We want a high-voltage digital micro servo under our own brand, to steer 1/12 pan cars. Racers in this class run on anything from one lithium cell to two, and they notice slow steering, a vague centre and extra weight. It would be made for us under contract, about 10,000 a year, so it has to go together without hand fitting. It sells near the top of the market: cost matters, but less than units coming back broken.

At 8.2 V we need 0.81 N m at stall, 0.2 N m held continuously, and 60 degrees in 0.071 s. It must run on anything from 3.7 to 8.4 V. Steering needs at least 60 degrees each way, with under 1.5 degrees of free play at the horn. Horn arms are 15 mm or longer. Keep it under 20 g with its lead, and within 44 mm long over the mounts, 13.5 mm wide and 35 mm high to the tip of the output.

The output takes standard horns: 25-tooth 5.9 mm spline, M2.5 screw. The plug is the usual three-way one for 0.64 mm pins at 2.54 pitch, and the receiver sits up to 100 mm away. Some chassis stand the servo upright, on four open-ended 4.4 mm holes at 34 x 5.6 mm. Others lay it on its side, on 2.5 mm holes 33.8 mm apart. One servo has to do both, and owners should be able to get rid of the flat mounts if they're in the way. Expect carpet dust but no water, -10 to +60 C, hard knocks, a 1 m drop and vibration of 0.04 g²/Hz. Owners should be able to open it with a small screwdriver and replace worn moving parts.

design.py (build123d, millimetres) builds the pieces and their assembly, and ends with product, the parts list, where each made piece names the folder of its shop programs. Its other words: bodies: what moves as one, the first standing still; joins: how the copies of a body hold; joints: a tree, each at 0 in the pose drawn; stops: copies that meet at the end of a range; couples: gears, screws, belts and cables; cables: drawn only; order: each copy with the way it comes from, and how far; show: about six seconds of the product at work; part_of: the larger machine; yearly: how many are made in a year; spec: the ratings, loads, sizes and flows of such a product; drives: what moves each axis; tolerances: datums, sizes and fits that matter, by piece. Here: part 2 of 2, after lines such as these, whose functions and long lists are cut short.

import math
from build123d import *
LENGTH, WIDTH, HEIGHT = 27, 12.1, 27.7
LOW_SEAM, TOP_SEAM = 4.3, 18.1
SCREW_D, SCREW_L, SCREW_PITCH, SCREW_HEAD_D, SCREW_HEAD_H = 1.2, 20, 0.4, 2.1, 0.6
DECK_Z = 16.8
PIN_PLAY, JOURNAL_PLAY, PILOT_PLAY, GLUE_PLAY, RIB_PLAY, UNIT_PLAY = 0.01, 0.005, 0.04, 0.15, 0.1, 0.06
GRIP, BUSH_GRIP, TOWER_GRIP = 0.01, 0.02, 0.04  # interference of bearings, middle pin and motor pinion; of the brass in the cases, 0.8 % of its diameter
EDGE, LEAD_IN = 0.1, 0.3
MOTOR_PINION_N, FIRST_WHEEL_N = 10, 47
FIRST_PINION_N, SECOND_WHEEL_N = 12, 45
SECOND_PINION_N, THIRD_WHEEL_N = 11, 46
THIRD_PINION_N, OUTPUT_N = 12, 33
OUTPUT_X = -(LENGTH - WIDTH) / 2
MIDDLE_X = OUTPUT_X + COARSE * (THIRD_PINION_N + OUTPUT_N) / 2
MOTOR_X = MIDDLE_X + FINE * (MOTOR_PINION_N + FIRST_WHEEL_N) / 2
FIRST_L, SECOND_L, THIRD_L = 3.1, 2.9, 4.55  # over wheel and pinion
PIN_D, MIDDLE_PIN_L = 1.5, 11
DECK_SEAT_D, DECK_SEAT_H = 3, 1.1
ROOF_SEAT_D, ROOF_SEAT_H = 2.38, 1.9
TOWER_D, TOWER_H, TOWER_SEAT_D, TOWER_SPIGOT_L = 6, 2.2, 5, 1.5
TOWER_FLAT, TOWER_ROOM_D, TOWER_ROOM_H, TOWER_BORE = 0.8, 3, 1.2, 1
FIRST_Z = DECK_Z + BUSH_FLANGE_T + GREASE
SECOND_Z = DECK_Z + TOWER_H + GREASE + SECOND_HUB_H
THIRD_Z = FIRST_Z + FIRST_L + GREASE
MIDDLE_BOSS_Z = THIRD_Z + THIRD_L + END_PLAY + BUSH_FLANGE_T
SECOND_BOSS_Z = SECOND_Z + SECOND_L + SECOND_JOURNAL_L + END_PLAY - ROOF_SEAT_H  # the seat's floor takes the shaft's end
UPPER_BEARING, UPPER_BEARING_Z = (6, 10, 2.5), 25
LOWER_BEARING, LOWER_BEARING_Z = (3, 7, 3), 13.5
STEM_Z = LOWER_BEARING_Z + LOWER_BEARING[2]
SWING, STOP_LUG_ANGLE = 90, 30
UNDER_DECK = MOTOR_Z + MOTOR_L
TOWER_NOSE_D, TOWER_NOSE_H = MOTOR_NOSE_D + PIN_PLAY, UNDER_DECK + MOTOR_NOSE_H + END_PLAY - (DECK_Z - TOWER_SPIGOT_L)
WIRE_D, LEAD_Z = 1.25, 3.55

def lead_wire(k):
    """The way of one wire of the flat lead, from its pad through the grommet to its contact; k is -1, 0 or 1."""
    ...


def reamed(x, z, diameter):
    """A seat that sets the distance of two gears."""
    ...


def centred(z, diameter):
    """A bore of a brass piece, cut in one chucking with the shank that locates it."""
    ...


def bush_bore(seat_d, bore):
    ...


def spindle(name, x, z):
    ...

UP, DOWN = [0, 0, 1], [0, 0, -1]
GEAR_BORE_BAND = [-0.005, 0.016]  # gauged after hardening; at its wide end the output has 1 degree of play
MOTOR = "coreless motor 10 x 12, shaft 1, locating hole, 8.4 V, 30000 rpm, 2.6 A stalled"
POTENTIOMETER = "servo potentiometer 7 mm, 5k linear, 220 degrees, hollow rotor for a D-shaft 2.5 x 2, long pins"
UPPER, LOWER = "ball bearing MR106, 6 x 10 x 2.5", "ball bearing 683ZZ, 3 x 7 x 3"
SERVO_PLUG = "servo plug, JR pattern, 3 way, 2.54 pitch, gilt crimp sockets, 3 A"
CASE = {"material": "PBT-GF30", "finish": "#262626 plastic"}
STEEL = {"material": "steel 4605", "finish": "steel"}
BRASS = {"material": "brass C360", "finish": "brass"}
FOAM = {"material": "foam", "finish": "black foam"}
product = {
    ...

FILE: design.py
    "pieces": {
        "Middle case": {"folder": "middle_case", **CASE},
        "Top case": {"folder": "top_case", **CASE},
        "Bottom cover": {"folder": "bottom_cover", **CASE},
        "Output gear": {"folder": "output_gear", **STEEL},
        "Third gear": {"folder": "third_gear", **STEEL},
        "Second gear": {"folder": "second_gear", **STEEL},
        "First gear": {"folder": "first_gear", **STEEL},
        "Gear tower": {"folder": "gear_tower", **BRASS},
        "Deck bush": {"folder": "deck_bush", **BRASS},
        "Pin bush": {"folder": "pin_bush", **BRASS},
        "Board": {"folder": "board", "material": "FR4", "finish": "green"},
        "Insulating pad": {"folder": "insulating_pad", **FOAM},
        "Board cushion": {"folder": "board_cushion", **FOAM},
        "Grommet": {"folder": "grommet", "material": "rubber NBR", "finish": "black rubber"},
        "Top label": {"folder": "top_label", "material": "PET", "finish": "#c8c8c8 plastic"},
        "Round label": {"folder": "round_label", "material": "PET", "finish": "#dcdcdc plastic"},
        "Upper bearing inner ring": {"bought": UPPER, "material": "bearing steel", "finish": "steel", "grams": 0.15},
        "Upper bearing outer ring": {"bought": UPPER, "material": "bearing steel", "finish": "steel", "grams": 0.4},
        "Lower bearing inner ring": {"bought": LOWER, "material": "bearing steel", "finish": "steel", "grams": 0.1},
        "Lower bearing outer ring": {"bought": LOWER, "material": "bearing steel", "finish": "steel", "grams": 0.35},
        "Middle pin": {"bought": "precision pin 1.5 x 11, hardened and ground, 0/-0.002", "material": "bearing steel 100Cr6", "finish": "steel", "grams": 0.15},
        "Motor pinion": {"bought": "hobbed motor pinion, module 0.2, 10 teeth, shift 0.3, press fit on a shaft of 1", "material": "brass", "finish": "brass", "grams": 0.03},
        "Motor can": {"bought": MOTOR, "material": "steel, nickel plated", "finish": "nickel", "grams": 4.4},
        "Motor shaft": {"bought": MOTOR, "material": "stainless steel", "finish": "steel", "grams": 0.09},
        "Potentiometer body": {"bought": POTENTIOMETER, "material": "PBT", "finish": "black plastic", "grams": 0.3},
        "Potentiometer rotor": {"bought": POTENTIOMETER, "material": "acetal (POM)", "finish": "white plastic", "grams": 0.03},
        "Case screw": {"bought": "thread-forming screw for plastics 1.2 x 20, pan head 2.1, cross recess PH00", "material": "steel", "finish": "zinc steel", "grams": 0.17,
                       "threads": [{"male": True, "d": SCREW_D, "pitch": -SCREW_PITCH, "from": [0, 0, 0], "to": [0, 0, -SCREW_L]}]},
        "Plug housing": {"bought": SERVO_PLUG, "material": "PA66", "finish": "#262626 plastic", "grams": 0.2},
        "Plug contact": {"bought": SERVO_PLUG, "material": "phosphor bronze, gold plated", "finish": "gold", "grams": 0.07},
    },
    "bodies": {
        "case": ["Middle case-1"],
        "output": ["Output gear-1", "Potentiometer rotor-1", "Upper bearing inner ring-1", "Lower bearing inner ring-1"],
        "third gear": ["Third gear-1"],
        "second gear": ["Second gear-1"],
        "first gear": ["First gear-1"],
        "rotor": ["Motor shaft-1", "Motor pinion-1"],
    },
    # The shafts are slip fits in the roof's bushes and in the bearings, so that the top lifts off and the gears can be changed.
    "joins": [
        ["Motor pinion-1", "Motor shaft-1", "press"],
        ["Deck bush-1", "Middle case-1", "press"],
        ["Middle pin-1", "Deck bush-1", "press"],
        ["Gear tower-1", "Middle case-1", "press"],
        ["Lower bearing outer ring-1", "Middle case-1", "press"],
        ["Pin bush-1", "Top case-1", "press"],
        ["Pin bush-2", "Top case-1", "press"],
        ["Upper bearing outer ring-1", "Top case-1", "press"],
        ["Potentiometer rotor-1", "Output gear-1", "press"],
        ["Motor can-1", "Middle case-1", "glue"],
        ["Potentiometer body-1", "Middle case-1", "glue"],
        ["Motor can-1", "Board-1", "solder"],
        ["Potentiometer body-1", "Board-1", "solder"],
        ["Insulating pad-1", "Board-1", "glue"],
        ["Board cushion-1", "Bottom cover-1", "glue"],
        ["Board cushion-2", "Bottom cover-1", "glue"],
        ["Top label-1", "Top case-1", "glue"],
        ["Round label-1", "Middle case-1", "glue"],
        ["Round label-1", "Bottom cover-1", "glue"],
    ],
    "joints": [
        {**spindle("output", OUTPUT_X, UPPER_BEARING_Z), "range": [-SWING, SWING]},  # between the stops; the controller's end angles are set inside them
        spindle("third gear", MIDDLE_X, THIRD_Z),
        spindle("second gear", MOTOR_X, SECOND_Z),
        spindle("first gear", MIDDLE_X, FIRST_Z),
        spindle("rotor", MOTOR_X, UNDER_DECK),
    ],
    "stops": [{"joint": "output", "at": end, "between": ["Output gear-1", "Middle case-1"]} for end in (-SWING, SWING)],
    "couples": [
        {"follows": "third gear", "drive": "output", "ratio": -OUTPUT_N / THIRD_PINION_N, "between": ["Third gear-1", "Output gear-1"]},
        {"follows": "second gear", "drive": "third gear", "ratio": -THIRD_WHEEL_N / SECOND_PINION_N, "between": ["Second gear-1", "Third gear-1"]},
        {"follows": "first gear", "drive": "second gear", "ratio": -SECOND_WHEEL_N / FIRST_PINION_N, "between": ["First gear-1", "Second gear-1"]},
        {"follows": "rotor", "drive": "first gear", "ratio": -FIRST_WHEEL_N / MOTOR_PINION_N, "between": ["Motor pinion-1", "First gear-1"]},
    ],
    "drives": [{"joint": "output", "by": ["Motor can-1", "Motor shaft-1"], "rated": 0.2, "peak": 0.81, "speed": 845, "brake": False}],
    # Rails: VBAT, 3.7 to 8.4 V and 2.3 A stalled, from the receiver by the lead's middle wire and back by its ground wire (26 AWG);
    #        3.0 V, 10 mA, from the regulator U2 for the controller U1 and the potentiometer.
    # Motor: bridge Q1 to Q4 (5 A), by its two terminals, soldered through the board. The bridge drives, brakes or coasts, and has no state that shorts
    #        the supply. U1 reads the shunt R9 and its own temperature: it holds stall and reversal to 2.3 A (trimmed by test to give 0.81 N m), cuts back to 0.6 A after one second of stall,
    #        and further if the winding would pass 120 C.
    # Potentiometer: converter input of U1, by three pins, soldered through the board. Command pulse: timer input of U1, by the lead's signal wire.
    # There is no holding brake and no stop button: cutting the supply removes the drive.
    "cables": [{"d": WIRE_D, "finish": "black rubber", "through": lead_wire(k)} for k in (-1, 0, 1)],
    "order": [
        {"put": ["Middle case-1"]},
        {"put": ["Lower bearing inner ring-1", "Lower bearing outer ring-1"], "from": UP, "travel": 10},
        {"put": ["Deck bush-1", "Gear tower-1"], "from": UP, "travel": 8},  # the pressing tool holds the tower's flat toward the bush
        {"put": ["Middle pin-1"], "from": UP, "travel": 8},
        {"group": "motor", "steps": [{"put": ["Motor can-1", "Motor shaft-1"]}, {"put": ["Motor pinion-1"], "from": UP, "travel": 4}]},
        {"put": ["@motor"], "from": DOWN, "travel": 18},
        {"put": ["Potentiometer body-1", "Potentiometer rotor-1"], "from": DOWN, "travel": 14},  # its rotor comes centred
        {"group": "board", "steps": [{"put": ["Board-1"]}, {"put": ["Insulating pad-1"], "from": UP, "travel": 3}]},
        {"put": ["@board"], "from": DOWN, "travel": 5},  # it lies on its four seats while the five pins are soldered from below
        # The lead comes with its plug on; it is drawn through the grommet and soldered to the board before the board goes in
        {"put": ["Plug housing-1", "Plug contact-1", "Plug contact-2", "Plug contact-3"], "from": UP, "travel": 10},
        {"put": ["Grommet-1"], "from": DOWN, "travel": 4},
        {"put": ["First gear-1"], "from": UP, "travel": 11},  # journals and teeth are greased
        {"put": ["Second gear-1"], "from": UP, "travel": 10},
        {"put": ["Third gear-1"], "from": UP, "travel": 8},
        {"put": ["Output gear-1"], "from": UP, "travel": 18},  # with the stop lug midway between its posts
        {"group": "top", "steps": [
            {"put": ["Top case-1"]},
            {"put": ["Upper bearing inner ring-1", "Upper bearing outer ring-1"], "from": DOWN, "travel": 11},
            {"put": ["Pin bush-1", "Pin bush-2"], "from": DOWN, "travel": 10}]},
        {"put": ["@top"], "from": UP, "travel": 15},
        {"group": "cover", "steps": [{"put": ["Bottom cover-1"]}, {"put": ["Board cushion-1", "Board cushion-2"], "from": UP, "travel": 5}]},
        {"put": ["@cover"], "from": DOWN, "travel": 6},
        {"put": [f"Case screw-{k}" for k in (1, 2, 3, 4)], "from": DOWN, "travel": 23},
        {"put": ["Top label-1"], "from": UP, "travel": 5},
        {"put": ["Round label-1"], "from": [1, 0, 0], "travel": 8},
    ],
    "show": [{"move": {"output": 60}, "seconds": 1}, {"move": {"output": -60}, "seconds": 1.5}, {"move": {"output": 85}, "seconds": 1.5},
             {"move": {"output": -25}, "seconds": 1}, {"move": {"output": 0}, "seconds": 1}],
    # Each case has its seats and its half of the register cut in one set-up. Every gear is rolled against a master, to +0.005 / -0.015 on its centre distance.
    # At the close end of all bands no mesh binds, and at the wide end the contact ratio is still over 1.
    "tolerances": {
        "Middle case": {"datums": [[0, WIDTH / 2 - LEAD_IN, TOP_SEAM], [MIDDLE_X, 0, DECK_Z - DECK_SEAT_H / 2], [OUTPUT_X, 0, STEM_Z - 1]],
                        "features": [reamed(OUTPUT_X, STEM_Z - 1, LOWER_BEARING[1] - GRIP), reamed(MIDDLE_X, DECK_Z - DECK_SEAT_H / 2, DECK_SEAT_D),
                                     reamed(MOTOR_X, DECK_Z - 1, TOWER_SEAT_D)]},
        "Top case": {"datums": [[0, WIDTH / 2 - LEAD_IN, TOP_SEAM], [MIDDLE_X, 0, MIDDLE_BOSS_Z + 1], [OUTPUT_X, 0, UPPER_BEARING_Z + 1]],
                     "features": [reamed(OUTPUT_X, UPPER_BEARING_Z + 1, UPPER_BEARING[1] - GRIP), reamed(MIDDLE_X, MIDDLE_BOSS_Z + 1, ROOF_SEAT_D),
                                  reamed(MOTOR_X, SECOND_BOSS_Z + 1, ROOF_SEAT_D)]},
        "Deck bush": bush_bore(DECK_SEAT_D, PIN_D - GRIP),
        "Pin bush": bush_bore(ROOF_SEAT_D, PIN_D + JOURNAL_PLAY),
        "Gear tower": {"datums": [[TOWER_D / 2 - EDGE, 0, 0], [(TOWER_SEAT_D + TOWER_GRIP) / 2, 0, -TOWER_SPIGOT_L / 2]],
                       "features": [centred(TOWER_NOSE_H / 2 - TOWER_SPIGOT_L, TOWER_NOSE_D), centred((TOWER_ROOM_H + TOWER_H) / 2, TOWER_BORE)]},
        "First gear": {"features": [{"at": [0, 0, FIRST_L / 2], "d": PIN_D + PIN_PLAY, "size": GEAR_BORE_BAND}]},
        "Third gear": {"features": [{"at": [0, 0, THIRD_L / 2], "d": PIN_D + PIN_PLAY, "size": GEAR_BORE_BAND}]},
    },
    "spec": {"grams": 18.1, "volts": 8.2, "celsius": [-10, 60], "use": "vehicle", "drop_mm": 1000, "g2_per_hz": 0.04, "mates": [["Output gear-1", "M2.5"]],
             "loads": [{"joint": "output", "newton_metres": 0.81}]},
}
